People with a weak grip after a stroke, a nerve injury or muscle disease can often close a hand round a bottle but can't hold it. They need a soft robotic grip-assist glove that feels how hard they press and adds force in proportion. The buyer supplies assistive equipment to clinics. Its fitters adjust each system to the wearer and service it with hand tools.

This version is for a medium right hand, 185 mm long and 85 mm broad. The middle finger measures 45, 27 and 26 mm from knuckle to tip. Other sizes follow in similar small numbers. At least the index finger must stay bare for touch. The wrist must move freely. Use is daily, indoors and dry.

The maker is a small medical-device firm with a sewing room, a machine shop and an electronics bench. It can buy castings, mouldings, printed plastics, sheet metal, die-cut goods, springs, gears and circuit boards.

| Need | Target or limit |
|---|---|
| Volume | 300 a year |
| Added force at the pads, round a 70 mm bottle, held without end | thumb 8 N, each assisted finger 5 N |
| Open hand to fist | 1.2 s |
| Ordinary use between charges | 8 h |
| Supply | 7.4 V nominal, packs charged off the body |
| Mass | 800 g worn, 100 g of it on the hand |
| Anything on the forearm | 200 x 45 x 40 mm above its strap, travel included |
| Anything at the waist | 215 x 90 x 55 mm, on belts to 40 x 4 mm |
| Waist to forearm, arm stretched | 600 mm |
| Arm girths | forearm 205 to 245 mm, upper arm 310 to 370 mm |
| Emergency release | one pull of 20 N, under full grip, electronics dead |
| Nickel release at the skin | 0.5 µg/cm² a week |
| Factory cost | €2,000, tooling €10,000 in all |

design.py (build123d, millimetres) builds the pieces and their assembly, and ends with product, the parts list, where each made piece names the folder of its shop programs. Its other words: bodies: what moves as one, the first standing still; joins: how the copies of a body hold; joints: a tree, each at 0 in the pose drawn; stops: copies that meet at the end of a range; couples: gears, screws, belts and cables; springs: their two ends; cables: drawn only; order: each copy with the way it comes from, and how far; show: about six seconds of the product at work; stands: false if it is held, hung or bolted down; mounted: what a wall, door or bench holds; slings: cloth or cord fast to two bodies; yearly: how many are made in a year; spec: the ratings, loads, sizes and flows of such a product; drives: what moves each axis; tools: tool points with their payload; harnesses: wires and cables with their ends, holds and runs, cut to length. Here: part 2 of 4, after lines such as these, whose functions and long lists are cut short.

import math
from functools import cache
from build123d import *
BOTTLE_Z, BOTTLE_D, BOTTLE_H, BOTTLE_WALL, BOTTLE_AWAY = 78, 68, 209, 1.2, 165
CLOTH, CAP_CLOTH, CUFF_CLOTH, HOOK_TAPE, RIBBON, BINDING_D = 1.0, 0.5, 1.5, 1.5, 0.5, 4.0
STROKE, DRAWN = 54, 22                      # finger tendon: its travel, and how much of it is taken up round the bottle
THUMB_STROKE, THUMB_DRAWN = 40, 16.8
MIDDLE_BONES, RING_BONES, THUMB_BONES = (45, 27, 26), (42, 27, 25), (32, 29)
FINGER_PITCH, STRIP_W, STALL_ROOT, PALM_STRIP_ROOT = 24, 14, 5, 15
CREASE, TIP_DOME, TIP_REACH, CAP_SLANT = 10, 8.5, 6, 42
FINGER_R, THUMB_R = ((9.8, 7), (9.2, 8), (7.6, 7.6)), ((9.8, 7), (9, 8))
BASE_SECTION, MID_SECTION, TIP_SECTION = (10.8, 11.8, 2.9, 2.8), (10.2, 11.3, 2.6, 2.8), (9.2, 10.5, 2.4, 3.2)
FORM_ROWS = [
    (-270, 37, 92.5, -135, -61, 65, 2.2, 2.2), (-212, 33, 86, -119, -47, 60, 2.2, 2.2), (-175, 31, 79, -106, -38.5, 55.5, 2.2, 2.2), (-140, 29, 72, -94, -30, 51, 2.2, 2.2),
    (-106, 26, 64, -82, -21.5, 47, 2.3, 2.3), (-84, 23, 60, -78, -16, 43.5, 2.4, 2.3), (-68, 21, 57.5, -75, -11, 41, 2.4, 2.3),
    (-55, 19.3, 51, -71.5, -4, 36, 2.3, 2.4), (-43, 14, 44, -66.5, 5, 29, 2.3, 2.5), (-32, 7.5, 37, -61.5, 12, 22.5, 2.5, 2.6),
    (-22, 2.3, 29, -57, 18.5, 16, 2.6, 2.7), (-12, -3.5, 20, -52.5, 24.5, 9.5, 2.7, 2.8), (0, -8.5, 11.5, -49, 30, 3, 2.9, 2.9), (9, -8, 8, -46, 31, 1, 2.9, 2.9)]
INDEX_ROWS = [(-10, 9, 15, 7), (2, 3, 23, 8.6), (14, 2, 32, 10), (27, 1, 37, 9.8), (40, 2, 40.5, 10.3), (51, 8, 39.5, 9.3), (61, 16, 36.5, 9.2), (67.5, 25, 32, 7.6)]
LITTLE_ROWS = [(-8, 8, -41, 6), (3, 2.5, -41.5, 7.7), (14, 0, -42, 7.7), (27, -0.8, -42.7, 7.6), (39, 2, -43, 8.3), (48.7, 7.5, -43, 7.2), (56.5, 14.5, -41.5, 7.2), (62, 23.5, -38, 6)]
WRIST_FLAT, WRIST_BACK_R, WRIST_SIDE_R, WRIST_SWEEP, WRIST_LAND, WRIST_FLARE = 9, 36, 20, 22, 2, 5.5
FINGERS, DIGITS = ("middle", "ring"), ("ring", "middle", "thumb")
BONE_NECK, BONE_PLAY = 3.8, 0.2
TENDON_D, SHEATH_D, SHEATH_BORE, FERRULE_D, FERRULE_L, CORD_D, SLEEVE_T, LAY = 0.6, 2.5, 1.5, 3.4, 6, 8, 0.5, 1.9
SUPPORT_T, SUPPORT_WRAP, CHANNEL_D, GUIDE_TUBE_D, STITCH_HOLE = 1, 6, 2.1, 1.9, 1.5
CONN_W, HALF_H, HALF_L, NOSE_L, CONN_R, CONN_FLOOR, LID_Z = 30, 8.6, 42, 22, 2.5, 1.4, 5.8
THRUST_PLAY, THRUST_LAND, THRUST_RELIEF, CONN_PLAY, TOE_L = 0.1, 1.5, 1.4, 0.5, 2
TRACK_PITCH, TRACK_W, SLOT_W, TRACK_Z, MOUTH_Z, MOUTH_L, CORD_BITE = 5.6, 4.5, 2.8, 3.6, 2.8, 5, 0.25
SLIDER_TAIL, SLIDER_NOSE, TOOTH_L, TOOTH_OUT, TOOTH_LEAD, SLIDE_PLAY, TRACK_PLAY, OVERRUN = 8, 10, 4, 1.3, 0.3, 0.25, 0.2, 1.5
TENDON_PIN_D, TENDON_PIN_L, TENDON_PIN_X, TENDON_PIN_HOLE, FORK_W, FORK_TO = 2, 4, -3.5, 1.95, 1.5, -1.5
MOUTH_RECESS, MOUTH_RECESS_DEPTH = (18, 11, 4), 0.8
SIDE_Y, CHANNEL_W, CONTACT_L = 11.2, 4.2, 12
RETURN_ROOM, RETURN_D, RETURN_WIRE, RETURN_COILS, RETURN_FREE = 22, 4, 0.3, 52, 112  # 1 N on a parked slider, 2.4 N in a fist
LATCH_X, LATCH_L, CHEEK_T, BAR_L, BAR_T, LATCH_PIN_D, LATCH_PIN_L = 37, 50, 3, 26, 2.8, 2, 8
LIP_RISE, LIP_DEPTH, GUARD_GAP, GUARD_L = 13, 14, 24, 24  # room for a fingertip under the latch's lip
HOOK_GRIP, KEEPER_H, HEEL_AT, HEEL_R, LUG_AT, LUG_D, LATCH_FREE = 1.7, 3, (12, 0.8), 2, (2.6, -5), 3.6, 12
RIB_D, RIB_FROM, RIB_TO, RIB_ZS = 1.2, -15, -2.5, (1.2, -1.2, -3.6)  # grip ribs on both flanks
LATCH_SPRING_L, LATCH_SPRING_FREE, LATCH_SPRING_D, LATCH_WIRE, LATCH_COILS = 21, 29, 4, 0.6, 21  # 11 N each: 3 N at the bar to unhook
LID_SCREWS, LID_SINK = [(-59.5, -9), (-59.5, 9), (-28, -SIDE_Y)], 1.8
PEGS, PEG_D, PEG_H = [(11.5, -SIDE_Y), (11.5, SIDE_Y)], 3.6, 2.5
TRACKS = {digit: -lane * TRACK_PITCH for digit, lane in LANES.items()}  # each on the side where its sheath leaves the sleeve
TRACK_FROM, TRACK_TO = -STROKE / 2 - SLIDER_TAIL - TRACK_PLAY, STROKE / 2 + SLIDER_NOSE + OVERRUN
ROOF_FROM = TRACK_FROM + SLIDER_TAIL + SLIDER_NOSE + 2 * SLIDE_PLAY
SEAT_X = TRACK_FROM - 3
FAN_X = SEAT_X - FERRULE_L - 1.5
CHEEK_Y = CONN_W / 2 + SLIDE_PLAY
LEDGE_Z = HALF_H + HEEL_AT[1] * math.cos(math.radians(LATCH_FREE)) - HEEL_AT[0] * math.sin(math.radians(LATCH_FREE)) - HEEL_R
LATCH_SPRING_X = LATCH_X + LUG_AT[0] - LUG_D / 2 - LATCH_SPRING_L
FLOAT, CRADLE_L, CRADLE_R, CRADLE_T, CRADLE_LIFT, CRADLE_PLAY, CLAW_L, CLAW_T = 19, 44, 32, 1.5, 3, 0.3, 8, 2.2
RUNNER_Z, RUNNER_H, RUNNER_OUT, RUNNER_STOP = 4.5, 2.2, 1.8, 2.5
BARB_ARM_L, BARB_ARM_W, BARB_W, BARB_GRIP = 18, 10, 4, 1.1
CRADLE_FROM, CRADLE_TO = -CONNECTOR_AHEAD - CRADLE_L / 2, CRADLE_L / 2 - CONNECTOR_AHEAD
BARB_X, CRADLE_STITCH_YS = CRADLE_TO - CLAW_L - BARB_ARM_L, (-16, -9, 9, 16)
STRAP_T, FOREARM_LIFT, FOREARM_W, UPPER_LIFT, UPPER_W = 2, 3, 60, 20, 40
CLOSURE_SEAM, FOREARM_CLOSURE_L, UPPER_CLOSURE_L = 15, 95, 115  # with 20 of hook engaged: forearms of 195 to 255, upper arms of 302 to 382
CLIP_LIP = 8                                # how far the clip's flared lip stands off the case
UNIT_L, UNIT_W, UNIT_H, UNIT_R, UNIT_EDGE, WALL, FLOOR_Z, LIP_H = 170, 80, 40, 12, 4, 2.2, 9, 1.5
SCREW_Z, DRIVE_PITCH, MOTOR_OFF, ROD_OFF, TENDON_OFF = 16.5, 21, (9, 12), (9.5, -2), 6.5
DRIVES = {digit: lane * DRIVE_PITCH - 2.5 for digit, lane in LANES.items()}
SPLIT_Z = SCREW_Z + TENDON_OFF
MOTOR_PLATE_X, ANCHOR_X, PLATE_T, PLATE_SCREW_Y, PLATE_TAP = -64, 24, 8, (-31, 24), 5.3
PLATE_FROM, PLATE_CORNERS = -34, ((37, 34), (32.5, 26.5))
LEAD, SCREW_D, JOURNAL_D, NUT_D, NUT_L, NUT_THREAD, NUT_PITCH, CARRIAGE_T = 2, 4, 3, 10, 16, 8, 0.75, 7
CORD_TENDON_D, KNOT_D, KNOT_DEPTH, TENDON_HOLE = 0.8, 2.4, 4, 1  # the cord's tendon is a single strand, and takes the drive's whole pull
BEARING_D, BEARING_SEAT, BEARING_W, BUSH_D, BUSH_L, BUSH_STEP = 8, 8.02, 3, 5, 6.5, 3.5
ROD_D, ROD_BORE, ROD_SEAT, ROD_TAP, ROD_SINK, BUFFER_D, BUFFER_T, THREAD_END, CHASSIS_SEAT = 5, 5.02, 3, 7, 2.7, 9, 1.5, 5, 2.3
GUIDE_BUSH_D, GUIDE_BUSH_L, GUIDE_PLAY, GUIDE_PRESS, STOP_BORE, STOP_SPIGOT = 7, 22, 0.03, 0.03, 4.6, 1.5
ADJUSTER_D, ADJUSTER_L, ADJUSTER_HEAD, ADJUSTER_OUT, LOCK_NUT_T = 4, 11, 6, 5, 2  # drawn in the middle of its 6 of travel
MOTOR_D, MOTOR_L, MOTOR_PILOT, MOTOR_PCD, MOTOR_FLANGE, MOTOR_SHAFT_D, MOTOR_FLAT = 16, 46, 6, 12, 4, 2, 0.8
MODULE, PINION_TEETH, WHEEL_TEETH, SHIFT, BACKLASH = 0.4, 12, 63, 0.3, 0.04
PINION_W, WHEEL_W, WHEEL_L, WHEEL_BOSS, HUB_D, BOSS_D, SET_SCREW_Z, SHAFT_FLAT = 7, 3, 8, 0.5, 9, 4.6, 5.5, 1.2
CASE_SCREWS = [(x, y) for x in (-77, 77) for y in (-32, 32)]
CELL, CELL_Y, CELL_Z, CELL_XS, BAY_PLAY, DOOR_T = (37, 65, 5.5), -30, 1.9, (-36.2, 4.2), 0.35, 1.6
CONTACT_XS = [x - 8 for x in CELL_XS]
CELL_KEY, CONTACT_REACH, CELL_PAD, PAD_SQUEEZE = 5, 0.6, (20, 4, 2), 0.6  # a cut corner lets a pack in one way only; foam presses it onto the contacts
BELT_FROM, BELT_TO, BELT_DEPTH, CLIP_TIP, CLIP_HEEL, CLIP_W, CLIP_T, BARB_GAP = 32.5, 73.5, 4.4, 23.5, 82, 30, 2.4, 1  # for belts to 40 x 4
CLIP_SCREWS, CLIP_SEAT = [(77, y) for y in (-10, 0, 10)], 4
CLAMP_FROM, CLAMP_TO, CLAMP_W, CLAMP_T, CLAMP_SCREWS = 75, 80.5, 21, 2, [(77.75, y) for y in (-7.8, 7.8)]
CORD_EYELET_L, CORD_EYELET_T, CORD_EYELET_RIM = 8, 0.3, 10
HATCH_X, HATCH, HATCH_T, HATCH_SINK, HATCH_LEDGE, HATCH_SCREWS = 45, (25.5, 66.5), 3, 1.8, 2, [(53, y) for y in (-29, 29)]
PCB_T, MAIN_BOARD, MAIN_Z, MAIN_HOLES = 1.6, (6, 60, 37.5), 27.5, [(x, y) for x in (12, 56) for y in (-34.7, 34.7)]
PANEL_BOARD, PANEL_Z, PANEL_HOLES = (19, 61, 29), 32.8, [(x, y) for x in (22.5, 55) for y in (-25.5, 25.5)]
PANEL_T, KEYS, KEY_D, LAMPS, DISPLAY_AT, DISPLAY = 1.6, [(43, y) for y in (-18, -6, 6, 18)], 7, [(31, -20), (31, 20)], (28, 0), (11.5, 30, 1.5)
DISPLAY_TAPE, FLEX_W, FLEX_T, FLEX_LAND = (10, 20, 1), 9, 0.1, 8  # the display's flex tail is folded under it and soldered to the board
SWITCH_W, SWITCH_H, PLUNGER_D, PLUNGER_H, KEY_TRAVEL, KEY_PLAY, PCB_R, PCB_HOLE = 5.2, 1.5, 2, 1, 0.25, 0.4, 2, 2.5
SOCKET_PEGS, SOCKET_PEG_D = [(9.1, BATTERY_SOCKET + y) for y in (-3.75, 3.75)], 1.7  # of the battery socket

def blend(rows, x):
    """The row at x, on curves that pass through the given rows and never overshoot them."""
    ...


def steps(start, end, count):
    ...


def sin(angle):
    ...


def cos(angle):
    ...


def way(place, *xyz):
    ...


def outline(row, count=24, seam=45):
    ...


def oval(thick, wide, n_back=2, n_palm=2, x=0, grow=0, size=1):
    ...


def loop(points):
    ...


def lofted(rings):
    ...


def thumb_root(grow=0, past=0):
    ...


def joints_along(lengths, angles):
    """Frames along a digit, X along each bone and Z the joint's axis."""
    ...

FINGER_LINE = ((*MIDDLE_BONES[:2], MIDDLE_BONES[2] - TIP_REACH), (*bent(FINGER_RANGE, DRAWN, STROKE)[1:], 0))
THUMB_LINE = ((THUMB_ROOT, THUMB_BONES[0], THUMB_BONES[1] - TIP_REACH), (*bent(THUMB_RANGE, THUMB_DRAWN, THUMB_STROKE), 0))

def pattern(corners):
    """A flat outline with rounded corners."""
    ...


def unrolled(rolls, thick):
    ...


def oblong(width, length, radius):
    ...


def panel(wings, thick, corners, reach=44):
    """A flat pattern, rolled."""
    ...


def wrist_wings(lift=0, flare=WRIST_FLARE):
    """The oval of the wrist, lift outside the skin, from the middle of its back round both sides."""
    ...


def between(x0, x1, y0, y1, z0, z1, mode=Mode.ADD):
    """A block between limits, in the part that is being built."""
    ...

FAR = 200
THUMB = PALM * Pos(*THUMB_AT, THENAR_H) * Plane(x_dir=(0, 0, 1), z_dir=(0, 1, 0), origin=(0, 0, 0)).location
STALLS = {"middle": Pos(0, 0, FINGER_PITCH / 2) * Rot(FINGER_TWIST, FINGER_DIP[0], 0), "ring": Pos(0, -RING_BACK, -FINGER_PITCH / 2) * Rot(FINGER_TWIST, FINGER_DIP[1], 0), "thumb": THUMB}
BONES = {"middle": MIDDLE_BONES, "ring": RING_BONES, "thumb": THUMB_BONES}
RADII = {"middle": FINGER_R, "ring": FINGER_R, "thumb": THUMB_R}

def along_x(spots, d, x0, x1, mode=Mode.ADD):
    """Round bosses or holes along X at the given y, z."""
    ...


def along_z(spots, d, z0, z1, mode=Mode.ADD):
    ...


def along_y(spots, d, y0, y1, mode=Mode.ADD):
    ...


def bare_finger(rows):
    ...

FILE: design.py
def bone_frames(digit):
    """The frame of each moving bone of a driven digit, at its joint."""
    if digit == "thumb":
        return [THUMB * frame for frame in joints_along(*THUMB_LINE)[1:3]]
    start = STALLS[digit] * Pos(MIDDLE_BONES[0] - BONES[digit][0], 0, 0)
    return [start * frame for frame in joints_along(BONES[digit], FINGER_LINE[1])[:3]]


def make_hand_form():
    xs = steps(FORM_ROWS[0][0], FORM_ROWS[-1][0], 33)
    with BuildPart() as form:
        add(lofted([outline(blend(FORM_ROWS, x), 36, 100) for x in xs]))
        add(bare_finger(INDEX_ROWS))
        add(bare_finger(LITTLE_ROWS))
        add(THUMB * thumb_root())
        with Locations(bone_frames("thumb")[0]):
            Sphere(THUMB_R[0][1] + BONE_PLAY, mode=Mode.SUBTRACT)
        for digit in FINGERS:
            extrude(STALLS[digit] * Face(loop(oval(*BASE_SECTION, STALL_ROOT - 1, 0.2))), 20, dir=way(STALLS[digit], 1, 0, 0), mode=Mode.SUBTRACT)
            with Locations(bone_frames(digit)[0]):
                Sphere(FINGER_R[0][1] + BONE_PLAY, mode=Mode.SUBTRACT)
    return form.part


def bone(digit, k):
    """A jointed link of the hand form: a ball, a shank, and a socket or a fingertip."""
    length, last = BONES[digit][k], k == len(BONES[digit]) - 1
    (r, ball), socket = RADII[digit][k], RADII[digit][-1 if last else k + 1][1]
    neck = math.sqrt(ball ** 2 - BONE_NECK ** 2)
    with BuildPart() as link:
        with BuildSketch():
            with BuildLine():
                ThreePointArc((-ball, 0), (0, ball), (neck, BONE_NECK))
                if last:
                    Polyline((neck, BONE_NECK), (CREASE, r), (length - r, r))
                    RadiusArc((length - r, r), (length, 0), r)
                    Line((length, 0), (-ball, 0))
                else:
                    end = length - math.sqrt(socket ** 2 - BONE_NECK ** 2)
                    Polyline((neck, BONE_NECK), (CREASE + 1, r), (length - CREASE - 1, r), (end, BONE_NECK), (end, 0), (-ball, 0))
            make_face()
        revolve(axis=Axis.X)
        if not last:
            with Locations((length, 0, 0)):
                Sphere(socket + BONE_PLAY, mode=Mode.SUBTRACT)
    return link.part


def make_bottle():
    r, collar, neck = BOTTLE_D / 2, 22, 17
    with BuildPart() as bottle:
        for wall, mode in ((0, Mode.ADD), (BOTTLE_WALL, Mode.SUBTRACT)):
            with BuildSketch(Plane.XZ):
                with BuildLine():
                    FilletPolyline((0, 2 * wall), (r - wall, 2 * wall), (r - wall, 140), radius=8 - wall)
                    Spline((r - wall, 140), (29.5 - wall, 156), (collar - wall, 176), tangents=((0, 1), (0, 1)))
                    Polyline((collar - wall, 176), (collar - wall, 186 - wall), (neck - wall, 187 - wall), (neck - wall, BOTTLE_H), (0, BOTTLE_H), (0, 2 * wall))
                make_face()
            revolve(mode=mode)
        with Locations((0, 0, BOTTLE_H - 10), (0, 0, BOTTLE_H - 16)):
            Torus(neck + 0.2, 1)
    return bottle.part


# ================================================================ connector and arm straps
def connector_block(rear=0):
    with BuildPart(mode=Mode.PRIVATE) as block:
        between(-HALF_L - NOSE_L - rear, HALF_L + NOSE_L + RETURN_ROOM, -CONN_W / 2, CONN_W / 2, -HALF_H, HALF_H)
        chamfer(block.edges().filter_by(Axis.Z), 4)
        fillet(block.edges(), CONN_R)
        with BuildSketch(Plane.YZ.offset(-HALF_L - NOSE_L - rear)):
            RectangleRounded(*MOUTH_RECESS)
        extrude(amount=MOUTH_RECESS_DEPTH, mode=Mode.SUBTRACT)
    return block.part


def prism_y(corners, y0, y1, mode=Mode.ADD):
    """An outline in x and z, between two values of y."""
    extrude(Face(Wire.make_polygon([(x, y0, z) for x, z in corners])), y1 - y0, dir=(0, 1, 0), mode=mode)


def rounded_y(corners, y0, y1):
    """The same with a radius at each corner."""
    extrude(Plane.XZ.offset(-y0) * pattern(corners), y1 - y0, dir=(0, 1, 0))


def flanks(y0, y1):
    return (y0, y1), (-y1, -y0)


def cord_grip(z, x0, x1):
    """The bore of a cord clamp, with two ribs that bite into the sleeve's end."""
    along_x([(0, z)], CORD_D - 2 * CORD_BITE, x0, x1, Mode.SUBTRACT)
    marks = steps(x0, x1, 5)
    for start, end in zip(marks[::2], marks[1::2]):
        along_x([(0, z)], CORD_D, start, end, Mode.SUBTRACT)


def fan_room(rear):
    """Where sheaths and wires spread out behind the clamped sleeve."""
    end = -HALF_L - NOSE_L - rear
    with BuildSketch(Plane.YZ.offset(FAN_X - rear), mode=Mode.PRIVATE) as wide:
        with Locations((2.7, TRACK_Z + 0.3)):
            RectangleRounded(21.6, 5.4, 0.7)
    with BuildSketch(Plane.YZ.offset(end + MOUTH_L), mode=Mode.PRIVATE) as narrow:
        with Locations((0, MOUTH_Z)):
            RectangleRounded(CORD_D + 3, CORD_D + 0.4, CORD_D / 2)
    loft([wide.sketch, narrow.sketch], mode=Mode.SUBTRACT)
    cord_grip(MOUTH_Z, end, end + MOUTH_L)


def connector_half(rear, play):
    """Three roofed slider tracks and a wire channel; the sliders go in by the ferrule seats, under the lid. The roof is of one piece with the walls and takes their tilt."""
    with BuildPart() as half:
        add(connector_block(rear))
        between(-HALF_L - rear - play, FAR, -FAR, FAR, -FAR, 0, Mode.SUBTRACT)
        between(HALF_L + RETURN_ROOM - rear, FAR, -FAR, FAR, -FAR, FAR, Mode.SUBTRACT)
        between(-FAR, ROOF_FROM - rear, -FAR, FAR, LID_Z, FAR, Mode.SUBTRACT)
        between(-FAR, MOUTH_L - HALF_L - NOSE_L - rear + SLIDE_PLAY, -CORD_D / 2 - 1.1, CORD_D / 2 + 1.1, MOUTH_Z, FAR, Mode.SUBTRACT)
        track, seat, fan, roof = (x - rear for x in (TRACK_FROM, SEAT_X, FAN_X, ROOF_FROM))
        for y in TRACKS.values():
            between(track, TRACK_TO, y - TRACK_W / 2, y + TRACK_W / 2, CONN_FLOOR, LID_Z, Mode.SUBTRACT)
            prism_y([(roof, LID_Z), (roof + 2, LID_Z), (roof, LID_Z + 0.5)], y - TRACK_W / 2, y + TRACK_W / 2, Mode.SUBTRACT)
            between(track + 2, TRACK_TO, y - SLOT_W / 2, y + SLOT_W / 2, 0, CONN_FLOOR, Mode.SUBTRACT)
            between(seat, track, y - SHEATH_BORE / 2, y + SHEATH_BORE / 2, TRACK_Z - 1, LID_Z, Mode.SUBTRACT)
            between(seat - FERRULE_L - SLIDE_PLAY, seat, y - FERRULE_D / 2 - 0.15, y + FERRULE_D / 2 + 0.15, TRACK_Z - FERRULE_D / 2, LID_Z, Mode.SUBTRACT)
            between(fan, seat, y - SHEATH_D / 2 - 0.05, y + SHEATH_D / 2 + 0.05, TRACK_Z - SHEATH_D / 2 - 0.05, LID_Z, Mode.SUBTRACT)
        between(fan, CONTACT_L / 2, SIDE_Y - CHANNEL_W / 2, SIDE_Y + CHANNEL_W / 2, CONN_FLOOR, LID_Z, Mode.SUBTRACT)
        between(-CONTACT_L / 2, CONTACT_L / 2, SIDE_Y - CHANNEL_W / 2, SIDE_Y + CHANNEL_W / 2, 0, LID_Z, Mode.SUBTRACT)
        fan_room(rear)
        along_z([(x - rear, y) for x, y in LID_SCREWS], 1.75, 0, LID_Z, Mode.SUBTRACT)
    return half.part


def make_glove_housing():
    end = HALF_L + RETURN_ROOM
    with BuildPart() as housing:
        add(connector_half(0, CONN_PLAY))
        # the sheaths' thrust comes in on a narrow land level with the teeth, so that it doesn't hold the halves shut
        prism_y([(end, THRUST_LAND), (end, HALF_H), (end - THRUST_RELIEF, HALF_H)], -CONN_W, CONN_W, Mode.SUBTRACT)
        between(TRACK_TO + 3, end - 5, -SIDE_Y + 2, SIDE_Y - 2, 0, LID_Z, Mode.SUBTRACT)
        for sides in flanks(SIDE_Y - CHANNEL_W / 2 + SLIDE_PLAY, SIDE_Y + CHANNEL_W / 2 - SLIDE_PLAY):  # toes that hook under the cord half's nose
            top = LID_Z - TRACK_PLAY
            prism_y([(end - 2, 2.5), (end + TOE_L, 2.5), (end + TOE_L, top - 0.8), (end + TOE_L - 0.6, top - 0.2), (end, top), (end - 2, top)], *sides)
        with Locations(*((-x, y, -PEG_H / 2) for x, y in PEGS)):  # pegs that take a pull on the cord
            Cone(PEG_D / 2 - 0.5, PEG_D / 2, PEG_H)
        catch, nose, front = HOOK_GRIP - LATCH_X, -HALF_L - CONN_PLAY, -LATCH_X - HEEL_AT[0] - HEEL_R
        for sides in flanks(CONN_W / 2, CHEEK_Y + CHEEK_T):  # keepers for the latch's hooks, and ledges for its heels
            prism_y([(catch - 1, 0), (catch, 1.5), (catch, KEEPER_H), (front - 3, KEEPER_H), (front, -LEDGE_Z), (nose, -LEDGE_Z), (nose, 0)], *sides)
        first, last, low, high = -CRADLE_TO - FLOAT, FLOAT - CRADLE_FROM, RUNNER_Z - RUNNER_H / 2, RUNNER_Z + RUNNER_H / 2
        for sides in flanks(CONN_W / 2, CONN_W / 2 + RUNNER_OUT):  # runners for the cradle, each with a lead-in and a stop against a tug on the cord
            prism_y([(first - RUNNER_STOP, 0), (first, 0), (first, low), (last - 1.5, low), (last, low + 0.5), (last, high - 0.5), (last - 1.5, high), (first - RUNNER_STOP, high)], *sides)
        between(-BARB_X - FLOAT - 4, FLOAT - BARB_X, -BARB_W / 2 - 0.5, BARB_W / 2 + 0.5, HALF_H - BARB_GRIP, HALF_H, Mode.SUBTRACT)  # the barb's groove
    return housing.part


def make_connector_cradle():
    """A saddle that is sewn to the forearm strap. Four claws hold the glove half by its runners; a sprung barb keeps it in, and lets go at about 10 N when the glove is to be washed."""
    deck, crown, half = -HALF_H - CRADLE_PLAY, -HALF_H - CRADLE_LIFT, CONN_W / 2 + CRADLE_PLAY
    wide, low, high = half + RUNNER_OUT + CLAW_T, -RUNNER_Z - RUNNER_H / 2 - CRADLE_PLAY, RUNNER_H / 2 + CRADLE_PLAY - RUNNER_Z
    with BuildPart() as cradle:
        along_x([(0, crown - CRADLE_R)], 2 * (CRADLE_R + CRADLE_T), CRADLE_FROM, CRADLE_TO)
        between(-FAR, FAR, -wide, wide, -CRADLE_R, 0, Mode.INTERSECT)
        for x in (CRADLE_FROM, CRADLE_TO - CLAW_L):
            between(x, x + CLAW_L, -wide, wide, -CRADLE_R, high + CLAW_T)
        chamfer(cradle.edges().group_by(Axis.Z)[-1], 0.8)
        along_x([(0, crown - CRADLE_R)], 2 * CRADLE_R, CRADLE_FROM, CRADLE_TO, Mode.SUBTRACT)
        between(-FAR, FAR, -half, half, deck, 0, Mode.SUBTRACT)
        between(-FAR, FAR, -half - RUNNER_OUT, half + RUNNER_OUT, low, high, Mode.SUBTRACT)
        between(CRADLE_FROM + CLAW_L, CRADLE_TO - CLAW_L, -BARB_ARM_W / 2 - 1, BARB_ARM_W / 2 + 1, -CRADLE_R, 0, Mode.SUBTRACT)
        between(BARB_X - 1, CRADLE_TO - CLAW_L, -BARB_ARM_W / 2, BARB_ARM_W / 2, deck - CRADLE_T, deck)
        prism_y([(BARB_X - 0.2, deck), (BARB_X + 0.6, BARB_GRIP - HALF_H), (BARB_X + 1.4, BARB_GRIP - HALF_H), (BARB_X + 3.8, deck)], -BARB_W / 2, BARB_W / 2)  # 30 degrees in, 60 out
        along_z([(x, y) for x in steps(CRADLE_FROM + CLAW_L + 2, CRADLE_TO - CLAW_L - 2, 7) for y in CRADLE_STITCH_YS], STITCH_HOLE, -CRADLE_R, 0, Mode.SUBTRACT)
    return cradle.part


def make_cord_housing():
    nose, guard = -HALF_L - RETURN_ROOM, LATCH_X - LATCH_L - 1
    with BuildPart() as housing:
        add(connector_half(RETURN_ROOM, THRUST_PLAY))
        for sides in flanks(SIDE_Y - CHANNEL_W / 2, SIDE_Y + CHANNEL_W / 2):
            between(nose - TOE_L - THRUST_RELIEF, nose, *sides, -LID_Z, -THRUST_LAND, Mode.SUBTRACT)
        for sides in flanks(SIDE_Y - CHANNEL_W / 2, CONN_W / 2):  # ears for the latch's pins, and slots that end the swing of its lugs
            prism_y([(LATCH_X - 5, LID_Z), (HALF_L, LID_Z), (LATCH_X + 2.2, HALF_H + 1.6), (LATCH_X - 2.2, HALF_H + 1.6)], *sides)
            along_y([(LATCH_X, HALF_H)], 2 * BAR_T, *sides)
            between(LATCH_X - LUG_AT[0] - LUG_D / 2 - SLIDE_PLAY, HALF_L, *sides, 0.9, LID_Z, Mode.SUBTRACT)
        for sides in flanks(CHEEK_Y + CHEEK_T - LATCH_PIN_L, CONN_W):
            along_y([(LATCH_X, HALF_H)], LATCH_PIN_D + 0.1, *sides, Mode.SUBTRACT)
        along_x([(y, TRACK_Z) for y in (SIDE_Y, -SIDE_Y)], LATCH_SPRING_D + 0.5, LATCH_SPRING_X, HALF_L, Mode.SUBTRACT)
        for sides in flanks(GUARD_GAP / 2, CONN_W / 2):  # ramps that lead a sleeve over the latch's lip, and a finger under it
            rounded_y([(guard - GUARD_L, LID_Z - 1, 0.3), (guard, LID_Z - 1, 0.3), (guard, HALF_H + LIP_RISE + BAR_T, 1), (guard - 4, HALF_H + LIP_RISE + BAR_T, 5)], *sides)
        along_z(PEGS, PEG_D + 2 * SLIDE_PLAY, 0, PEG_H + 0.5, Mode.SUBTRACT)
        between(-FAR, nose, -BARB_W / 2 - 0.5, BARB_W / 2 + 0.5, -HALF_H, BARB_GRIP + CRADLE_PLAY - HALF_H, Mode.SUBTRACT)  # a way for the cradle's barb
    return housing.part


def make_connector_lid():
    """It shuts the ferrules in and clamps the sleeve."""
    with BuildPart() as lid:
        between(-FAR, ROOF_FROM - SLIDE_PLAY, -FAR, FAR, LID_Z, FAR)
        between(-FAR, MOUTH_L - HALF_L - NOSE_L, -CORD_D / 2 - 0.9, CORD_D / 2 + 0.9, MOUTH_Z + CORD_BITE, LID_Z)
        add(connector_block(), mode=Mode.INTERSECT)
        fan_room(0)
        for y in TRACKS.values():
            between(SEAT_X - FERRULE_L, SEAT_X - SLIDE_PLAY, y - 1, y + 1, TRACK_Z + FERRULE_D / 2 + 0.1, LID_Z)
        along_z(LID_SCREWS, 2.5, LID_Z, HALF_H, Mode.SUBTRACT)
        along_z(LID_SCREWS, 4.6, HALF_H - LID_SINK, HALF_H, Mode.SUBTRACT)
    return lid.part


TOOTH_H, SLIDER_H = TOOTH_OUT + CONN_FLOOR + TRACK_PLAY, TOOTH_OUT + LID_Z - TRACK_PLAY
TOOTH_PATTERN, SLIDER_PATTERN = ([(x, side * (room / 2 - TRACK_PLAY), 0.4) for x, side in ((start, -1), (end, -1), (end, 1), (start, 1))]
                                 for start, end, room in ((0, TOOTH_L, SLOT_W), (-SLIDER_TAIL, SLIDER_NOSE, TRACK_W)))


def make_slider():
    """Its tooth hooks behind that of the slider in the other half. The tendon's spliced eye lies in the fork round a steel pin, which the track's walls shut in."""
    with BuildPart() as slider:
        extrude(Pos(0, 0, TOOTH_H) * pattern(SLIDER_PATTERN), SLIDER_H - TOOTH_H, dir=(0, 0, 1))
        extrude(pattern(TOOTH_PATTERN), TOOTH_H, dir=(0, 0, 1))
        chamfer(slider.edges().group_by(Axis.Z)[0], TOOTH_LEAD)
        with BuildSketch():
            SlotCenterPoint((-SLIDER_TAIL, 0), (FORK_TO, 0), FORK_W)
        extrude(amount=SLIDER_H, mode=Mode.SUBTRACT)
        along_y([(TENDON_PIN_X, TOOTH_OUT + TRACK_Z)], TENDON_PIN_HOLE, -TRACK_W, TRACK_W, Mode.SUBTRACT)
    return slider.part


def make_latch():
    """The emergency stop: a sprung lever astride the cord half, drawn about its pivot. A finger under its lip first swings the hooks off their keepers;
    then its heels bear on the glove half and prise the halves 7 apart at 5:1, which draws the teeth out of mesh anywhere in the stroke.
    The bar ties the cheeks together close to the pivot, so that the springs can't spread them off their pins."""
    bill = -HALF_H - KEEPER_H - THRUST_PLAY
    bar = [(x - LATCH_L, z) for x, z in ((LIP_DEPTH + BAR_L, BAR_T), (LIP_DEPTH + 1.5, BAR_T), (LIP_DEPTH / 2 + 1.5, LIP_RISE + BAR_T), (BAR_T / 2, LIP_RISE + BAR_T), (BAR_T / 2, LIP_RISE),
                                         (LIP_DEPTH / 2, LIP_RISE), (LIP_DEPTH, 0), (LIP_DEPTH + BAR_L, 0))]
    hook = [(-9, -6), (-7, bill - 3.8), (-HOOK_GRIP - 0.3, bill - 3.8), (0, bill - 0.5), (0, bill), (-HOOK_GRIP - 0.3, bill), (-HOOK_GRIP - 0.3, 0.6 - HALF_H)]
    heel = [(3, -7.4), (4.8, -5.6), (4.8, -1.9), (HEEL_AT[0], HEEL_AT[1] - HEEL_R + 0.1), (HEEL_AT[0], BAR_T)]
    with BuildPart() as latch:
        prism_y(bar, -CHEEK_Y, CHEEK_Y)
        for sides in flanks(CHEEK_Y, CHEEK_Y + CHEEK_T):
            prism_y([*bar[1:-1], *hook, *heel], *sides)
            along_y([HEEL_AT], 2 * HEEL_R, *sides)
        along_y([(BAR_T / 2 - LATCH_L, LIP_RISE + BAR_T / 2)], BAR_T, -CHEEK_Y - CHEEK_T, CHEEK_Y + CHEEK_T)
        along_x([(side * (CHEEK_Y + CHEEK_T - 0.2), z) for side in (1, -1) for z in RIB_ZS], RIB_D, RIB_FROM, RIB_TO)
        for sides in flanks(SIDE_Y - CHANNEL_W / 2 + SLIDE_PLAY, CHEEK_Y):
            along_y([LUG_AT], LUG_D, *sides)
        along_y([(0, 0)], LATCH_PIN_D + SLIDE_PLAY, -CONN_W, CONN_W, Mode.SUBTRACT)
    return latch.part


def tube(outer, inner, length):
    with BuildPart() as part:
        along_z([(0, 0)], outer, 0, length)
        if inner:
            along_z([(0, 0)], inner, 0, length, Mode.SUBTRACT)
    return part.part


def make_latch_spring():
    return tube(LATCH_SPRING_D, LATCH_SPRING_D - 2 * LATCH_WIRE, LATCH_SPRING_L)


def return_spring(taken_up):
    """It lies round the tendon in the cord half's track, keeps that tendon taut back to its carriage, and parks the slider ahead of the glove's."""
    return tube(RETURN_D, RETURN_D - 2 * RETURN_WIRE, STROKE - taken_up + RETURN_ROOM + TRACK_PLAY)


def make_return_spring():
    return return_spring(DRAWN)


def make_thumb_return_spring():
    return return_spring(THUMB_DRAWN)


def contact_block(tip_d):
    """Eight sprung pins, or the flat pads that they land on. The wires are soldered on outside and drawn back with it."""
    with BuildPart() as block:
        between(0.1 - CONTACT_L / 2, CONTACT_L / 2 - 0.1, 0.1 - CHANNEL_W / 2, CHANNEL_W / 2 - 0.1, 0.4, LID_Z)
        along_z([(x, y) for x in (-3, -1, 1, 3) for y in (-1, 1)], tip_d, 0, 0.4)
    return block.part


def strap_pattern(lift, width):
    return oblong(width, 2 * unrolled(wrist_wings(lift, 0)[0][3], STRAP_T) - 0.4, 1)


def closure_pattern(width, length):
    return [(u, v + length / 2 - CLOSURE_SEAM, r) for u, v, r in oblong(width, length, 6)]


ARM_STRAPS = {"forearm strap": (wrist_wings(FOREARM_LIFT, 0), STRAP_T, strap_pattern(FOREARM_LIFT, FOREARM_W)),
              "upper strap": (wrist_wings(UPPER_LIFT, 0), STRAP_T, strap_pattern(UPPER_LIFT, UPPER_W)),
              "forearm closure": (wrist_wings(FOREARM_LIFT + STRAP_T, 0), HOOK_TAPE, closure_pattern(50, FOREARM_CLOSURE_L)),
              "upper closure": (wrist_wings(UPPER_LIFT + STRAP_T, 0), HOOK_TAPE, closure_pattern(30, UPPER_CLOSURE_L))}


def arm_strap(name):
    with BuildPart() as strap:
        add(panel(*ARM_STRAPS[name]))
    return strap.part


def make_forearm_strap():
    return arm_strap("forearm strap")


def make_forearm_closure():
    return arm_strap("forearm closure")


def make_upper_arm_strap():
    return arm_strap("upper strap")


def make_upper_arm_closure():
    return arm_strap("upper closure")


def make_cord_guide():
    with BuildPart() as guide:
        with BuildSketch(Plane.XZ):
            with Locations((0, CORD_D / 2 + 2)):
                RectangleRounded(16, 24, 2)
                with GridLocations(12, 6, 2, 4):  # stitch holes
                    Circle(0.75, mode=Mode.SUBTRACT)
        extrude(amount=-1.5)
        along_x([(CORD_D / 2 + 2.2, 0)], CORD_D + 4, -4, 4)
        along_x([(CORD_D / 2 + 2.2, 0)], CORD_D + 0.2, -4, 4, Mode.SUBTRACT)
        between(-4, 4, CORD_D, 2 * CORD_D, -3.4, 3.4, Mode.SUBTRACT)
    return guide.part


# ================================================================ belt unit: drives
SCREW_AXES = [(y, SCREW_Z) for y in DRIVES.values()]
MOTOR_AXES = [(y + MOTOR_OFF[0], z + MOTOR_OFF[1]) for y, z in SCREW_AXES]
MOTOR_SCREWS = [(y + side * MOTOR_PCD / 2, z) for y, z in MOTOR_AXES for side in (-1, 1)]
ROD_AXES = [(y + ROD_OFF[0], z + ROD_OFF[1]) for y, z in SCREW_AXES]
TENDON_AXES = [(y, z + TENDON_OFF) for y, z in SCREW_AXES]
MOTOR_PLATE, ANCHOR_PLATE = ([(PLATE_FROM, FLOOR_Z, 1), (y, FLOOR_Z, 1), (y, z, 1), (PLATE_FROM, z, 1)] for y, z in PLATE_CORNERS)
RUN_FROM = MOTOR_PLATE_X + PLATE_T


def plate_blank(corners):
    """A chassis plate, lying with its z along the screws, tapped M2.5 in its lower edge. The guide rods are screwed to both plates and tie them into one frame."""
    extrude(pattern(corners), PLATE_T, dir=(0, 0, 1))
    with BuildSketch(Plane.XZ.offset(-FLOOR_Z), mode=Mode.PRIVATE) as taps:
        with Locations(*((y, PLATE_T / 2) for y in PLATE_SCREW_Y)):
            Circle(2.5 / 2)
    extrude(taps.sketch, -PLATE_TAP, mode=Mode.SUBTRACT)


def make_motor_plate():
    with BuildPart() as plate:
        plate_blank(MOTOR_PLATE)
        along_z(SCREW_AXES, BEARING_SEAT, 0, 2 * BEARING_W, Mode.SUBTRACT)  # a slip fit for two 619/3 bearings, set in retaining compound
        along_z(SCREW_AXES + MOTOR_AXES, MOTOR_PILOT, 0, PLATE_T, Mode.SUBTRACT)
        chamfer([rim for rim in plate.edges().group_by(Axis.Z)[0] if rim.is_closed], 0.3)
        along_z(MOTOR_AXES, MOTOR_D + 1, MOTOR_FLANGE, PLATE_T, Mode.SUBTRACT)
        along_z(MOTOR_SCREWS, 2.2, 0, MOTOR_FLANGE, Mode.SUBTRACT)
        along_z(MOTOR_SCREWS, 4, 0, 2, Mode.SUBTRACT)
        along_z(ROD_AXES, ROD_BORE, PLATE_T - ROD_SEAT, PLATE_T, Mode.SUBTRACT)
        along_z(ROD_AXES, 2.7, 0, PLATE_T, Mode.SUBTRACT)
        along_z(ROD_AXES, 4.8, 0, ROD_SINK, Mode.SUBTRACT)
    return plate.part


def make_anchor_plate():
    with BuildPart() as plate:
        plate_blank(ANCHOR_PLATE)
        along_z(SCREW_AXES, BUSH_D, 0, BUSH_L, Mode.SUBTRACT)  # the bush is shut in between this step and the screw's shoulder
        along_z(SCREW_AXES, BUSH_STEP, 0, PLATE_T, Mode.SUBTRACT)
        along_z(ROD_AXES, ROD_BORE, 0, ROD_SEAT, Mode.SUBTRACT)
        chamfer([rim for rim in plate.edges().group_by(Axis.Z)[0] if rim.is_closed], 0.3)
        along_z(ROD_AXES, 2.7, 0, PLATE_T, Mode.SUBTRACT)
        along_z(ROD_AXES, 4.8, PLATE_T - ROD_SINK, PLATE_T, Mode.SUBTRACT)
        along_z(TENDON_AXES, ADJUSTER_D, 0, PLATE_T, Mode.SUBTRACT)
    return plate.part


CARRIAGE_PATTERN = [(-6.3, -6.7, 6), (14.2, -6.7, 4.6), (14.2, 2.7, 4.6), (5.1, 2.7, 2.5), (1.2, 8.6, 2), (-1.8, 8.6, 2), (-6.3, 2.2, 5)]

def make_carriage():
    """Screwed onto the ball nut; the tendon is knotted in its lug."""
    with BuildPart() as carriage:
        extrude(pattern(CARRIAGE_PATTERN), CARRIAGE_T, dir=(0, 0, 1))
        along_z([(0, 0)], NUT_THREAD, 0, CARRIAGE_T, Mode.SUBTRACT)
        along_z([ROD_OFF], GUIDE_BUSH_D, 0, CARRIAGE_T, Mode.SUBTRACT)
        along_z([(0, TENDON_OFF)], TENDON_HOLE, 0, CARRIAGE_T, Mode.SUBTRACT)
        along_z([(0, TENDON_OFF)], KNOT_D, 0, KNOT_DEPTH, Mode.SUBTRACT)
    return carriage.part


def make_guide_bush():
    """Long and close on its rod, so that the rod takes the tendon's tilting moment: the nut tilts 0.08 degrees at most."""
    with BuildPart() as bush:
        along_z([(0, 0)], GUIDE_BUSH_D + GUIDE_PRESS, 0, GUIDE_BUSH_L)
        chamfer(bush.edges().filter_by(GeomType.CIRCLE).sort_by(Axis.Z)[-1], 0.3)
        along_z([(0, 0)], ROD_D + GUIDE_PLAY, 0, GUIDE_BUSH_L, Mode.SUBTRACT)
    return bush.part


def hexagon(across, z0, z1):
    with BuildSketch(Plane.XY.offset(z0), mode=Mode.PRIVATE) as flats:
        RegularPolygon(across / 2, 6, major_radius=False)
    extrude(flats.sketch, z1 - z0)


def make_cable_adjuster():
    """Set through the hatch, so that the cord's slider just reaches the end of its track when the carriage is home. It turns round the ferrule, which the tendon's pull keeps seated."""
    with BuildPart() as adjuster:
        hexagon(5.5, 0, ADJUSTER_HEAD)
        along_z([(0, 0)], ADJUSTER_D, -ADJUSTER_L, 0)
        along_z([(0, 0)], SHEATH_BORE, -ADJUSTER_L, 1, Mode.SUBTRACT)
        along_z([(0, 0)], FERRULE_D + 0.1, 1, ADJUSTER_HEAD, Mode.SUBTRACT)
    return adjuster.part


def make_lock_nut():
    with BuildPart() as nut:
        hexagon(7, 0, LOCK_NUT_T)
        along_z([(0, 0)], ADJUSTER_D, 0, LOCK_NUT_T, Mode.SUBTRACT)
    return nut.part


def gear_outline(teeth, shift):
    """Involute teeth of 20 degrees, the first on +X."""
    pitch = MODULE * teeth / 2
    base, root, tip = pitch * cos(20), pitch + MODULE * (shift - 1.25), pitch + MODULE * (shift + 1)
    involute = lambda r: math.tan(math.acos(min(base / r, 1))) - math.acos(min(base / r, 1))
    thick = MODULE * (math.pi / 2 + 2 * shift * sin(20) / cos(20)) - BACKLASH
    polar = lambda r, a: (r * math.cos(a), r * math.sin(a))
    flank = lambda k, side: [polar(r, 2 * math.pi * k / teeth + side * (thick / 2 / pitch + involute(pitch) - involute(r))) for r in (root, (root + tip) / 2, tip)]
    edges = []
    for k in range(teeth):
        up, down = flank(k, -1), flank(k, 1)
        edges += [Edge.make_three_point_arc(*up), Edge.make_line(up[2], down[2]), Edge.make_three_point_arc(*down), Edge.make_line(down[0], flank(k + 1, -1)[0])]
    return Face(Wire(edges))


def make_pinion():
    with BuildPart() as pinion:
        extrude(gear_outline(PINION_TEETH, SHIFT), PINION_W, dir=(0, 0, 1))
        with BuildPart(mode=Mode.SUBTRACT):
            along_z([(0, 0)], MOTOR_SHAFT_D, 0, PINION_W)
            between(MOTOR_FLAT, FAR, -FAR, FAR, 0, PINION_W, Mode.SUBTRACT)
    return pinion.part


def make_gear_wheel():
    with BuildPart() as wheel:
        extrude(Pos(0, 0, WHEEL_BOSS) * gear_outline(WHEEL_TEETH, -SHIFT), WHEEL_W, dir=(0, 0, 1))
        along_z([(0, 0)], HUB_D, WHEEL_BOSS, WHEEL_L - WHEEL_BOSS)
        along_z([(0, 0)], BOSS_D, 0, WHEEL_L)
        along_z([(0, 0)], JOURNAL_D, 0, WHEEL_L, Mode.SUBTRACT)
        along_x([(0, SET_SCREW_Z)], 2, 0, HUB_D / 2, Mode.SUBTRACT)
    return wheel.part


def make_bush():
    with BuildPart() as bush:
        along_z([(0, 0)], BUSH_D + 0.05, 0, BUSH_L)
        chamfer(bush.edges().filter_by(GeomType.CIRCLE).sort_by(Axis.Z)[-1], 0.3)
        along_z([(0, 0)], JOURNAL_D + 0.1, 0, BUSH_L, Mode.SUBTRACT)
    return bush.part


def make_buffer():
    return tube(BUFFER_D, SCREW_D + 1, BUFFER_T)


STOP_L = STROKE - THUMB_STROKE


def make_thumb_stop():
    """A sleeve round the screw that carries the buffer for the thumb's shorter stroke."""
    with BuildPart() as stop:
        along_z([(0, 0)], BUFFER_D, 0, STOP_L)
        along_z([(0, 0)], MOTOR_PILOT - 0.04, STOP_L, STOP_L + STOP_SPIGOT)
        along_z([(0, 0)], STOP_BORE, 0, STOP_L + STOP_SPIGOT, Mode.SUBTRACT)
    return stop.part


SHOULDER_Z = 2 * BEARING_W


def make_ball_screw():
    with BuildPart() as screw:
        along_z([(0, 0)], JOURNAL_D, -WHEEL_L - THREAD_END, ANCHOR_X - MOTOR_PLATE_X + 6)
        chamfer(screw.edges().filter_by(GeomType.CIRCLE), 0.3)
        along_z([(0, 0)], SCREW_D, SHOULDER_Z, ANCHOR_X - MOTOR_PLATE_X - 0.5)
        between(SHAFT_FLAT, 2, -2, 2, 1 - WHEEL_L, -1, Mode.SUBTRACT)
    return screw.part


def make_ball_nut():
    with BuildPart() as nut:
        along_z([(0, 0)], NUT_D, CARRIAGE_T, CARRIAGE_T + NUT_L)
        chamfer(nut.edges().filter_by(GeomType.CIRCLE).sort_by(Axis.Z)[-1], 0.4)
        along_z([(0, 0)], NUT_THREAD, 0.5, CARRIAGE_T)
        along_z([(0, 0)], SCREW_D + 0.06, 0, CARRIAGE_T + NUT_L, Mode.SUBTRACT)
    return nut.part


def make_motor():
    with BuildPart() as motor:
        along_z([(0, 0)], MOTOR_D, 0, MOTOR_L - 7)
        along_z([(0, 0)], MOTOR_D - 0.6, 0, MOTOR_L)
        along_z([(0, 0)], MOTOR_PILOT - 0.04, -1.5, 0)
        along_z([(0, 0)], MOTOR_SHAFT_D + 0.04, -1.5, MOTOR_L - 3, Mode.SUBTRACT)
        along_z([(side * MOTOR_PCD / 2, 0) for side in (-1, 1)], 2, 0, 4, Mode.SUBTRACT)
    return motor.part


def make_motor_shaft():
    with BuildPart() as shaft:
        along_z([(0, 0)], MOTOR_SHAFT_D - 0.02, -MOTOR_FLANGE - WHEEL_BOSS - PINION_W, MOTOR_L - 3.1)
        between(MOTOR_FLAT - 0.02, FAR, -FAR, FAR, -FAR, -MOTOR_FLANGE - WHEEL_BOSS, Mode.SUBTRACT)
    return shaft.part


ROD_L = ANCHOR_X - RUN_FROM + 2 * ROD_SEAT


def make_guide_rod():
    with BuildPart() as rod:
        along_z([(0, 0)], ROD_D, 0, ROD_L)
        chamfer(rod.edges().filter_by(GeomType.CIRCLE), 0.3)
        for start in (0, ROD_L - ROD_TAP):
            along_z([(0, 0)], 2.5, start, start + ROD_TAP, Mode.SUBTRACT)
    return rod.part


def socket_screw(d, length, head_d, head_h, key):
    with BuildPart() as screw:
        along_z([(0, 0)], d, -length, 0)
        if head_h:
            along_z([(0, 0)], head_d, 0, head_h)
        with BuildSketch(Plane.XY.offset(head_h)):
            RegularPolygon(key / 2, 6, major_radius=False)
        extrude(amount=-0.55 * d, mode=Mode.SUBTRACT)
    return screw.part


def tapping_screw(d, length, head_d, head_h):
    with BuildPart() as screw:
        with BuildSketch(Plane.XZ):
            Polygon((0, -length), (0.1 * d, -length), (d / 2, 0.8 * d - length), (d / 2, 0), (head_d / 2, 0), (head_d / 2, 0.6 * head_h), (head_d / 3, head_h), (0, head_h), align=None)
        revolve()
        with BuildSketch(Plane.XY.offset(head_h)):
            Rectangle(d, d / 4)
            Rectangle(d / 4, d)
        extrude(amount=-head_h / 2, mode=Mode.SUBTRACT)
    return screw.part


def make_nut():
    with BuildPart() as nut:
        with BuildSketch():
            RegularPolygon(5.5 / 2, 6, major_radius=False)
        extrude(amount=2.4)
        along_z([(0, 0)], 5.2, 2.4, 4)
        chamfer(nut.edges().sort_by(Axis.Z)[-1], 0.4)
        along_z([(0, 0)], JOURNAL_D, 0, 4, Mode.SUBTRACT)
    return nut.part


# ================================================================ belt unit: case, boards and cells
BOOT_D, BOOT_NECK, BOOT_L = 14, 11, 22
DOOR_FROM, DOOR_TO, DOOR_BACK, DOOR_FRONT = CELL_XS[0] - CELL[0] / 2 - 0.5, CELL_XS[1] + CELL[0] / 2 + 0.5, CELL_Y - 1.5, UNIT_W / 2 - UNIT_EDGE + 0.5
DETENT, DETENT_H = (sum(CELL_XS) / 2, 30), 1.4


def case_body(inset=0):
    with BuildPart(mode=Mode.PRIVATE) as case:
        with BuildSketch(Plane.XY.offset(inset)):
            RectangleRounded(UNIT_L - 2 * inset, UNIT_W - 2 * inset, UNIT_R - inset)
        extrude(amount=UNIT_H - 2 * inset)
        fillet(case.edges().filter_by(Plane.XY), UNIT_EDGE - inset)
    return case.part


def case_lip(inset, height):
    with BuildPart(mode=Mode.PRIVATE) as lip:
        with BuildSketch(Plane.XY.offset(SPLIT_Z)):
            RectangleRounded(UNIT_L - 2 * inset, UNIT_W - 2 * inset, UNIT_R - inset)
            RectangleRounded(UNIT_L - 2 * WALL, UNIT_W - 2 * WALL, UNIT_R - WALL, mode=Mode.SUBTRACT)
        extrude(amount=height)
    return lip.part


def dovetail(play, y0, y1):
    with BuildPart(mode=Mode.PRIVATE) as slide:
        with BuildSketch(Plane.XZ.offset(-y1)):
            Polygon((DOOR_FROM - play, 0), (DOOR_TO + play, 0), (DOOR_TO + 1.2 + play, DOOR_T + play / 2), (DOOR_FROM - 1.2 - play, DOOR_T + play / 2), align=None)
        extrude(amount=y1 - y0)
    return slide.part


def make_lower_shell():
    with BuildPart() as shell:
        add(case_body())
        with BuildPart(mode=Mode.SUBTRACT):
            add(case_body(WALL))
            between(MOTOR_PLATE_X, FAR, -FAR, FAR, 0, FLOOR_Z, Mode.SUBTRACT)
            along_z(CASE_SCREWS, 9, 0, UNIT_H, Mode.SUBTRACT)
        between(-FAR, FAR, -FAR, FAR, SPLIT_Z, FAR, Mode.SUBTRACT)
        add(case_lip(WALL - 0.9, LIP_H))
        along_x([(0, SPLIT_Z)], BOOT_NECK, UNIT_L / 2 - WALL - 1, UNIT_L, Mode.SUBTRACT)
        # posts of the main board
        along_z(MAIN_HOLES, 5, FLOOR_Z, MAIN_Z)
        along_z(MAIN_HOLES, 1.75, MAIN_Z - 7, MAIN_Z, Mode.SUBTRACT)
        # kerbs that locate the chassis by its anchor plate, two pockets for lightness, and the lower jaw of the cord clamp
        kerb = ANCHOR_X + PLATE_T + TRACK_PLAY
        between(kerb, kerb + 2, PLATE_FROM - 2, PLATE_CORNERS[1][0] + 2, FLOOR_Z, FLOOR_Z + 2)
        for sides in ((PLATE_FROM - 2, PLATE_FROM - TRACK_PLAY), (PLATE_CORNERS[1][0] + TRACK_PLAY, PLATE_CORNERS[1][0] + 2)):
            between(ANCHOR_X, kerb, *sides, FLOOR_Z, FLOOR_Z + 2)
        hatch_end, hatch_half = HATCH_X + HATCH[0] / 2, HATCH[1] / 2 - HATCH_LEDGE
        for sides in flanks(1, hatch_half):
            between(hatch_end + WALL, BELT_TO - 4, *sides, WALL, FLOOR_Z, Mode.SUBTRACT)
        # the hatch's seat, and the way for two spanners to the cable adjusters and their lock nuts
        with Locations((HATCH_X, 0)):
            add(slab(HATCH[0] + 2 * SLIDE_PLAY, HATCH[1] + 2 * SLIDE_PLAY, HATCH_T, HATCH_LEDGE), mode=Mode.SUBTRACT)
        with BuildPart(mode=Mode.SUBTRACT):
            between(ANCHOR_X + PLATE_T, hatch_end - HATCH_LEDGE, -hatch_half, hatch_half, 0, FLOOR_Z + 2)
            with Locations(*HATCH_SCREWS):
                Box(7, 7, UNIT_H, mode=Mode.SUBTRACT)
        along_z(HATCH_SCREWS, 1.75, 0, FLOOR_Z, Mode.SUBTRACT)
        between(CLAMP_FROM, CLAMP_TO, -CLAMP_W / 2, CLAMP_W / 2, FLOOR_Z, SPLIT_Z)
        cord_grip(SPLIT_Z, CLAMP_FROM, CLAMP_TO)
        along_z(CLAMP_SCREWS, 1.75, SPLIT_Z - 6, SPLIT_Z, Mode.SUBTRACT)
        # keyed cell bays, pockets for pads and contacts, and the door's dovetail with its detent
        far = CELL_Y + CELL[1]
        for x in CELL_XS:
            left, right, top = x - CELL[0] / 2 - BAY_PLAY, x + CELL[0] / 2 + BAY_PLAY, CELL_Z + CELL[2] + BAY_PLAY
            with BuildSketch():
                Polygon((left, CELL_Y), (right - CELL_KEY, CELL_Y), (right, CELL_Y + CELL_KEY), (right, far + BAY_PLAY), (left, far + BAY_PLAY), align=None)
            extrude(amount=top, mode=Mode.SUBTRACT)
            between(x - CELL_PAD[0] / 2 - 0.5, x + CELL_PAD[0] / 2 + 0.5, far, far + CELL_PAD[2] - PAD_SQUEEZE, top - CELL_PAD[1] - 1, top, Mode.SUBTRACT)
        between(*CELL_XS, 6, 22, 0, CELL_Z + CELL[2], Mode.SUBTRACT)  # room for a fingernail between the cells
        for x in CONTACT_XS:
            between(x - 5.15, x + 5.15, CELL_Y - 4.05, CELL_Y, 2.6, FLOOR_Z, Mode.SUBTRACT)
            between(x - 3.5, x + 3.5, CELL_Y, CELL_Y + CONTACT_REACH + BAY_PLAY, 2.6, FLOOR_Z, Mode.SUBTRACT)
        add(dovetail(0.25, DOOR_BACK, UNIT_W), mode=Mode.SUBTRACT)
        between(DETENT[0] - 2, DETENT[0] + 2, DETENT[1] - 1.8, DETENT[1] + 1.8, 0, DOOR_T + DETENT_H + 0.3, Mode.SUBTRACT)
        along_z(CLIP_SCREWS, 2, 0, FLOOR_Z, Mode.SUBTRACT)
        for spots, seat in ((CASE_SCREWS, SPLIT_Z - 4), (CHASSIS_SCREWS, FLOOR_Z - CHASSIS_SEAT)):
            along_z(spots, 2.9, 0, SPLIT_Z, Mode.SUBTRACT)
            along_z(spots, 5.2, 0, seat, Mode.SUBTRACT)
    return shell.part


CHASSIS_SCREWS = [(x + PLATE_T / 2, y) for x in (MOTOR_PLATE_X, ANCHOR_X) for y in PLATE_SCREW_Y]
WINDOW = (DISPLAY[0] + 1.5, DISPLAY[1], 1)


def make_upper_shell():
    with BuildPart() as shell:
        add(case_body())
        with BuildPart(mode=Mode.SUBTRACT):
            add(case_body(WALL))
            along_z(CASE_SCREWS, 9, 0, UNIT_H, Mode.SUBTRACT)
            along_z(PANEL_HOLES, 5, PANEL_Z + PANEL_T, UNIT_H, Mode.SUBTRACT)
        between(-FAR, FAR, -FAR, FAR, 0, SPLIT_Z, Mode.SUBTRACT)
        add(case_lip(WALL - 1.2, LIP_H + 0.3), mode=Mode.SUBTRACT)
        along_x([(0, SPLIT_Z)], BOOT_NECK, UNIT_L / 2 - WALL - 1, UNIT_L, Mode.SUBTRACT)
        along_z(CASE_SCREWS, 2, SPLIT_Z, SPLIT_Z + 10, Mode.SUBTRACT)
        along_z(PANEL_HOLES, 1.75, PANEL_Z, UNIT_H - 0.7, Mode.SUBTRACT)
        along_z(KEYS, KEY_D + 0.5, UNIT_H - WALL, UNIT_H, Mode.SUBTRACT)
        along_z(LAMPS, 3.2, UNIT_H - WALL, UNIT_H, Mode.SUBTRACT)
        with Locations((*DISPLAY_AT, UNIT_H)):
            Box(WINDOW[0] - 4, WINDOW[1] - 4, 2 * WALL, mode=Mode.SUBTRACT)
        with BuildSketch(Plane.XY.offset(UNIT_H)):
            with Locations(DISPLAY_AT):
                RectangleRounded(WINDOW[0] + 0.4, WINDOW[1] + 0.4, 2.2)
        extrude(amount=-WINDOW[2], mode=Mode.SUBTRACT)
    return shell.part


def make_battery_door():
    with BuildPart() as door:
        add(dovetail(0, DOOR_BACK + 0.2, DOOR_FRONT))
        x, y = DETENT
        for side in (-1, 1):  # slits that free the detent's tongue
            between(x + side * 4 - 0.4, x + side * 4 + 0.4, y - 16, DOOR_FRONT, 0, DOOR_T, Mode.SUBTRACT)
        with BuildSketch(Plane.YZ.offset(x - 1.2)):
            Polygon((y - 1.7, DOOR_T), (y + 1.7, DOOR_T), (y + 0.55, DOOR_T + DETENT_H), (y, DOOR_T + DETENT_H), align=None)  # 39 degrees in, 50 out
        extrude(amount=2.4)
        for k in range(4):  # thumb grip
            between(x - 10, x + 10, 3 * k - 5, 3 * k - 3.8, 0, 0.5, Mode.SUBTRACT)
    return door.part


def make_service_hatch():
    with BuildPart() as hatch:
        extrude(Pos(HATCH_X, 0) * pattern(oblong(*HATCH, HATCH_LEDGE)), HATCH_T, dir=(0, 0, 1))
        along_z(HATCH_SCREWS, 2.5, 0, HATCH_T, Mode.SUBTRACT)
        along_z(HATCH_SCREWS, 4.6, 0, HATCH_SINK, Mode.SUBTRACT)
    return hatch.part


def make_belt_clip():
    """A belt that slides along the flat back runs under the flared lip, lifts the blade 3 with 7 N, and is caught behind the barb."""
    inner, outer = -BELT_DEPTH, -BELT_DEPTH - CLIP_T
    with BuildPart() as clip:
        prism_y([(BELT_TO, 0), (CLIP_HEEL, 0), (CLIP_HEEL, outer + 1), (CLIP_HEEL - 1, outer), (CLIP_TIP + 3, outer), (CLIP_TIP + 1.2, -CLIP_LIP), (CLIP_TIP, -CLIP_LIP), (CLIP_TIP, outer + 0.4),
                 (BELT_FROM - 1.5, -BARB_GAP), (BELT_FROM - 0.8, -BARB_GAP), (BELT_FROM + 0.4, inner), (BELT_TO, inner)], -CLIP_W / 2, CLIP_W / 2)
        fillet(clip.edges().filter_by(Axis.Y).sort_by_distance((BELT_TO, 0, inner))[0], 1)
        along_z(CLIP_SCREWS, 2.9, outer, 0, Mode.SUBTRACT)
        along_z(CLIP_SCREWS, 5.2, outer, -CLIP_SEAT, Mode.SUBTRACT)
    return clip.part


def make_cord_clamp():
    with BuildPart() as clamp:
        along_x([(0, 0)], CORD_D + 3, CLAMP_FROM, CLAMP_TO)
        between(CLAMP_FROM, CLAMP_TO, -FAR, FAR, -FAR, 0, Mode.SUBTRACT)
        between(CLAMP_FROM, CLAMP_TO, -CLAMP_W / 2, CLAMP_W / 2, 0, CLAMP_T)
        cord_grip(0, CLAMP_FROM, CLAMP_TO)
        along_z(CLAMP_SCREWS, 2.5, 0, CLAMP_T, Mode.SUBTRACT)
    return clamp.part


def make_cord_eyelet():
    """The clamp squeezes the cord's sleeve onto it, and the sheaths slide through it as the adjusters move them."""
    with BuildPart() as eyelet:
        along_z([(0, 0)], CORD_D - 2 * SLEEVE_T, 0, CORD_EYELET_L)
        along_z([(0, 0)], CORD_EYELET_RIM, -CORD_EYELET_T, 0)
        along_z([(0, 0)], CORD_D - 2 * (SLEEVE_T + CORD_EYELET_T), -CORD_EYELET_T, CORD_EYELET_L, Mode.SUBTRACT)
        fillet(eyelet.edges().group_by(Axis.Z)[0].sort_by(SortBy.RADIUS)[0], CORD_EYELET_T)
    return eyelet.part


def make_key():
    flange = -WALL - KEY_PLAY
    with BuildPart() as key:
        along_z([(0, 0)], KEY_D, flange, 0)
        chamfer(key.edges().filter_by(GeomType.CIRCLE).sort_by(Axis.Z)[-1], 0.5)
        along_z([(0, 0)], KEY_D + 2.4, flange - 1, flange)
        along_z([(0, 0)], 3, PANEL_Z + PANEL_T + SWITCH_H - UNIT_H, flange)
    return key.part


def make_tact_switch():
    with BuildPart() as switch:
        add(slab(SWITCH_W, SWITCH_W, SWITCH_H - 0.5, 1.2))
        along_z([(0, 0)], PLUNGER_D + 0.06, SWITCH_H - PLUNGER_H - KEY_TRAVEL, SWITCH_H, Mode.SUBTRACT)
    return switch.part


def make_display_window():
    with BuildPart() as window:
        extrude(pattern(oblong(*WINDOW[:2], 2)), WINDOW[2], dir=(0, 0, 1))
    return window.part


def slab(length, width, height, radius=0.5):
    with BuildPart() as part:
        with BuildSketch():
            RectangleRounded(length, width, radius)
        extrude(amount=height)
    return part.part


def board(limits, holes, thick):
    x0, x1, half = limits
    with BuildPart() as pcb:
        with BuildSketch():
            with Locations(((x0 + x1) / 2, 0)):
                RectangleRounded(x1 - x0, 2 * half, PCB_R)
        extrude(amount=thick)
        along_z(holes, PCB_HOLE, 0, thick, Mode.SUBTRACT)
    return pcb.part


def make_main_board():
    with BuildPart() as pcb:
        add(board(MAIN_BOARD, MAIN_HOLES, PCB_T))
        along_z(SOCKET_PEGS, SOCKET_PEG_D, 0, PCB_T, Mode.SUBTRACT)
    return pcb.part


def make_panel_board():
    return board(PANEL_BOARD, PANEL_HOLES, PANEL_T)


def make_display():
    end, lift = DISPLAY[1] / 2, DISPLAY_TAPE[2]
    with BuildPart() as display:
        add(Pos(0, 0, lift) * slab(*DISPLAY))
        between(-FLEX_W / 2, FLEX_W / 2, FLEX_LAND - 1, end + 1, 0, lift + DISPLAY[2] / 2)
        between(-FLEX_W / 2, FLEX_W / 2, FLEX_LAND - 1, end + 1 - FLEX_T, FLEX_T, lift, Mode.SUBTRACT)
    return display.part


def make_cell():
    half_w, half_l = CELL[0] / 2, CELL[1] / 2
    with BuildPart() as cell:
        extrude(pattern([(x, y, 0.5) for x, y in ((-half_w, -half_l), (half_w - CELL_KEY, -half_l), (half_w, CELL_KEY - half_l), (half_w, half_l), (-half_w, half_l))]), CELL[2], dir=(0, 0, 1))
        pads = CONTACT_XS[0] - CELL_XS[0]
        between(pads - 4.5, pads + 4.5, -half_l, CONTACT_REACH - half_l, 0.8, CELL[2], Mode.SUBTRACT)
    return cell.part


def make_cell_pad():
    return slab(*CELL_PAD)


def make_cell_contact():
    """Its blades are drawn pressed in by 1 of their 1.5 of stroke."""
    with BuildPart() as contact:
        between(-5, 5, -4, -0.6, 2.6, FLOOR_Z + 1)
        for x in (-2.5, 2.5):
            with BuildSketch(Plane.YZ.offset(x - 0.7)):
                Polygon((-0.6, 2.7), (CONTACT_REACH, 4.4), (CONTACT_REACH, 5.6), (-0.6, 6.2), align=None)
            extrude(amount=1.4)
    return contact.part


def make_cord_boot():
    with BuildPart() as boot:
        with BuildSketch(Plane.XZ):
            r, neck, bore = BOOT_D / 2, BOOT_NECK / 2, CORD_D / 2
            Polygon((bore, -WALL - 1.5), (r, -WALL - 1.5), (r, -WALL), (neck, -WALL), (neck, 0), (r, 0), (r, 3), (bore + 0.9, BOOT_L), (bore, BOOT_L), align=None)
        revolve()
    return boot.part


# ================================================================ places
FLANK = WRIST_FLAT / 2 + (WRIST_BACK_R - WRIST_SIDE_R) * sin(WRIST_SWEEP) + WRIST_LAND * cos(WRIST_SWEEP)
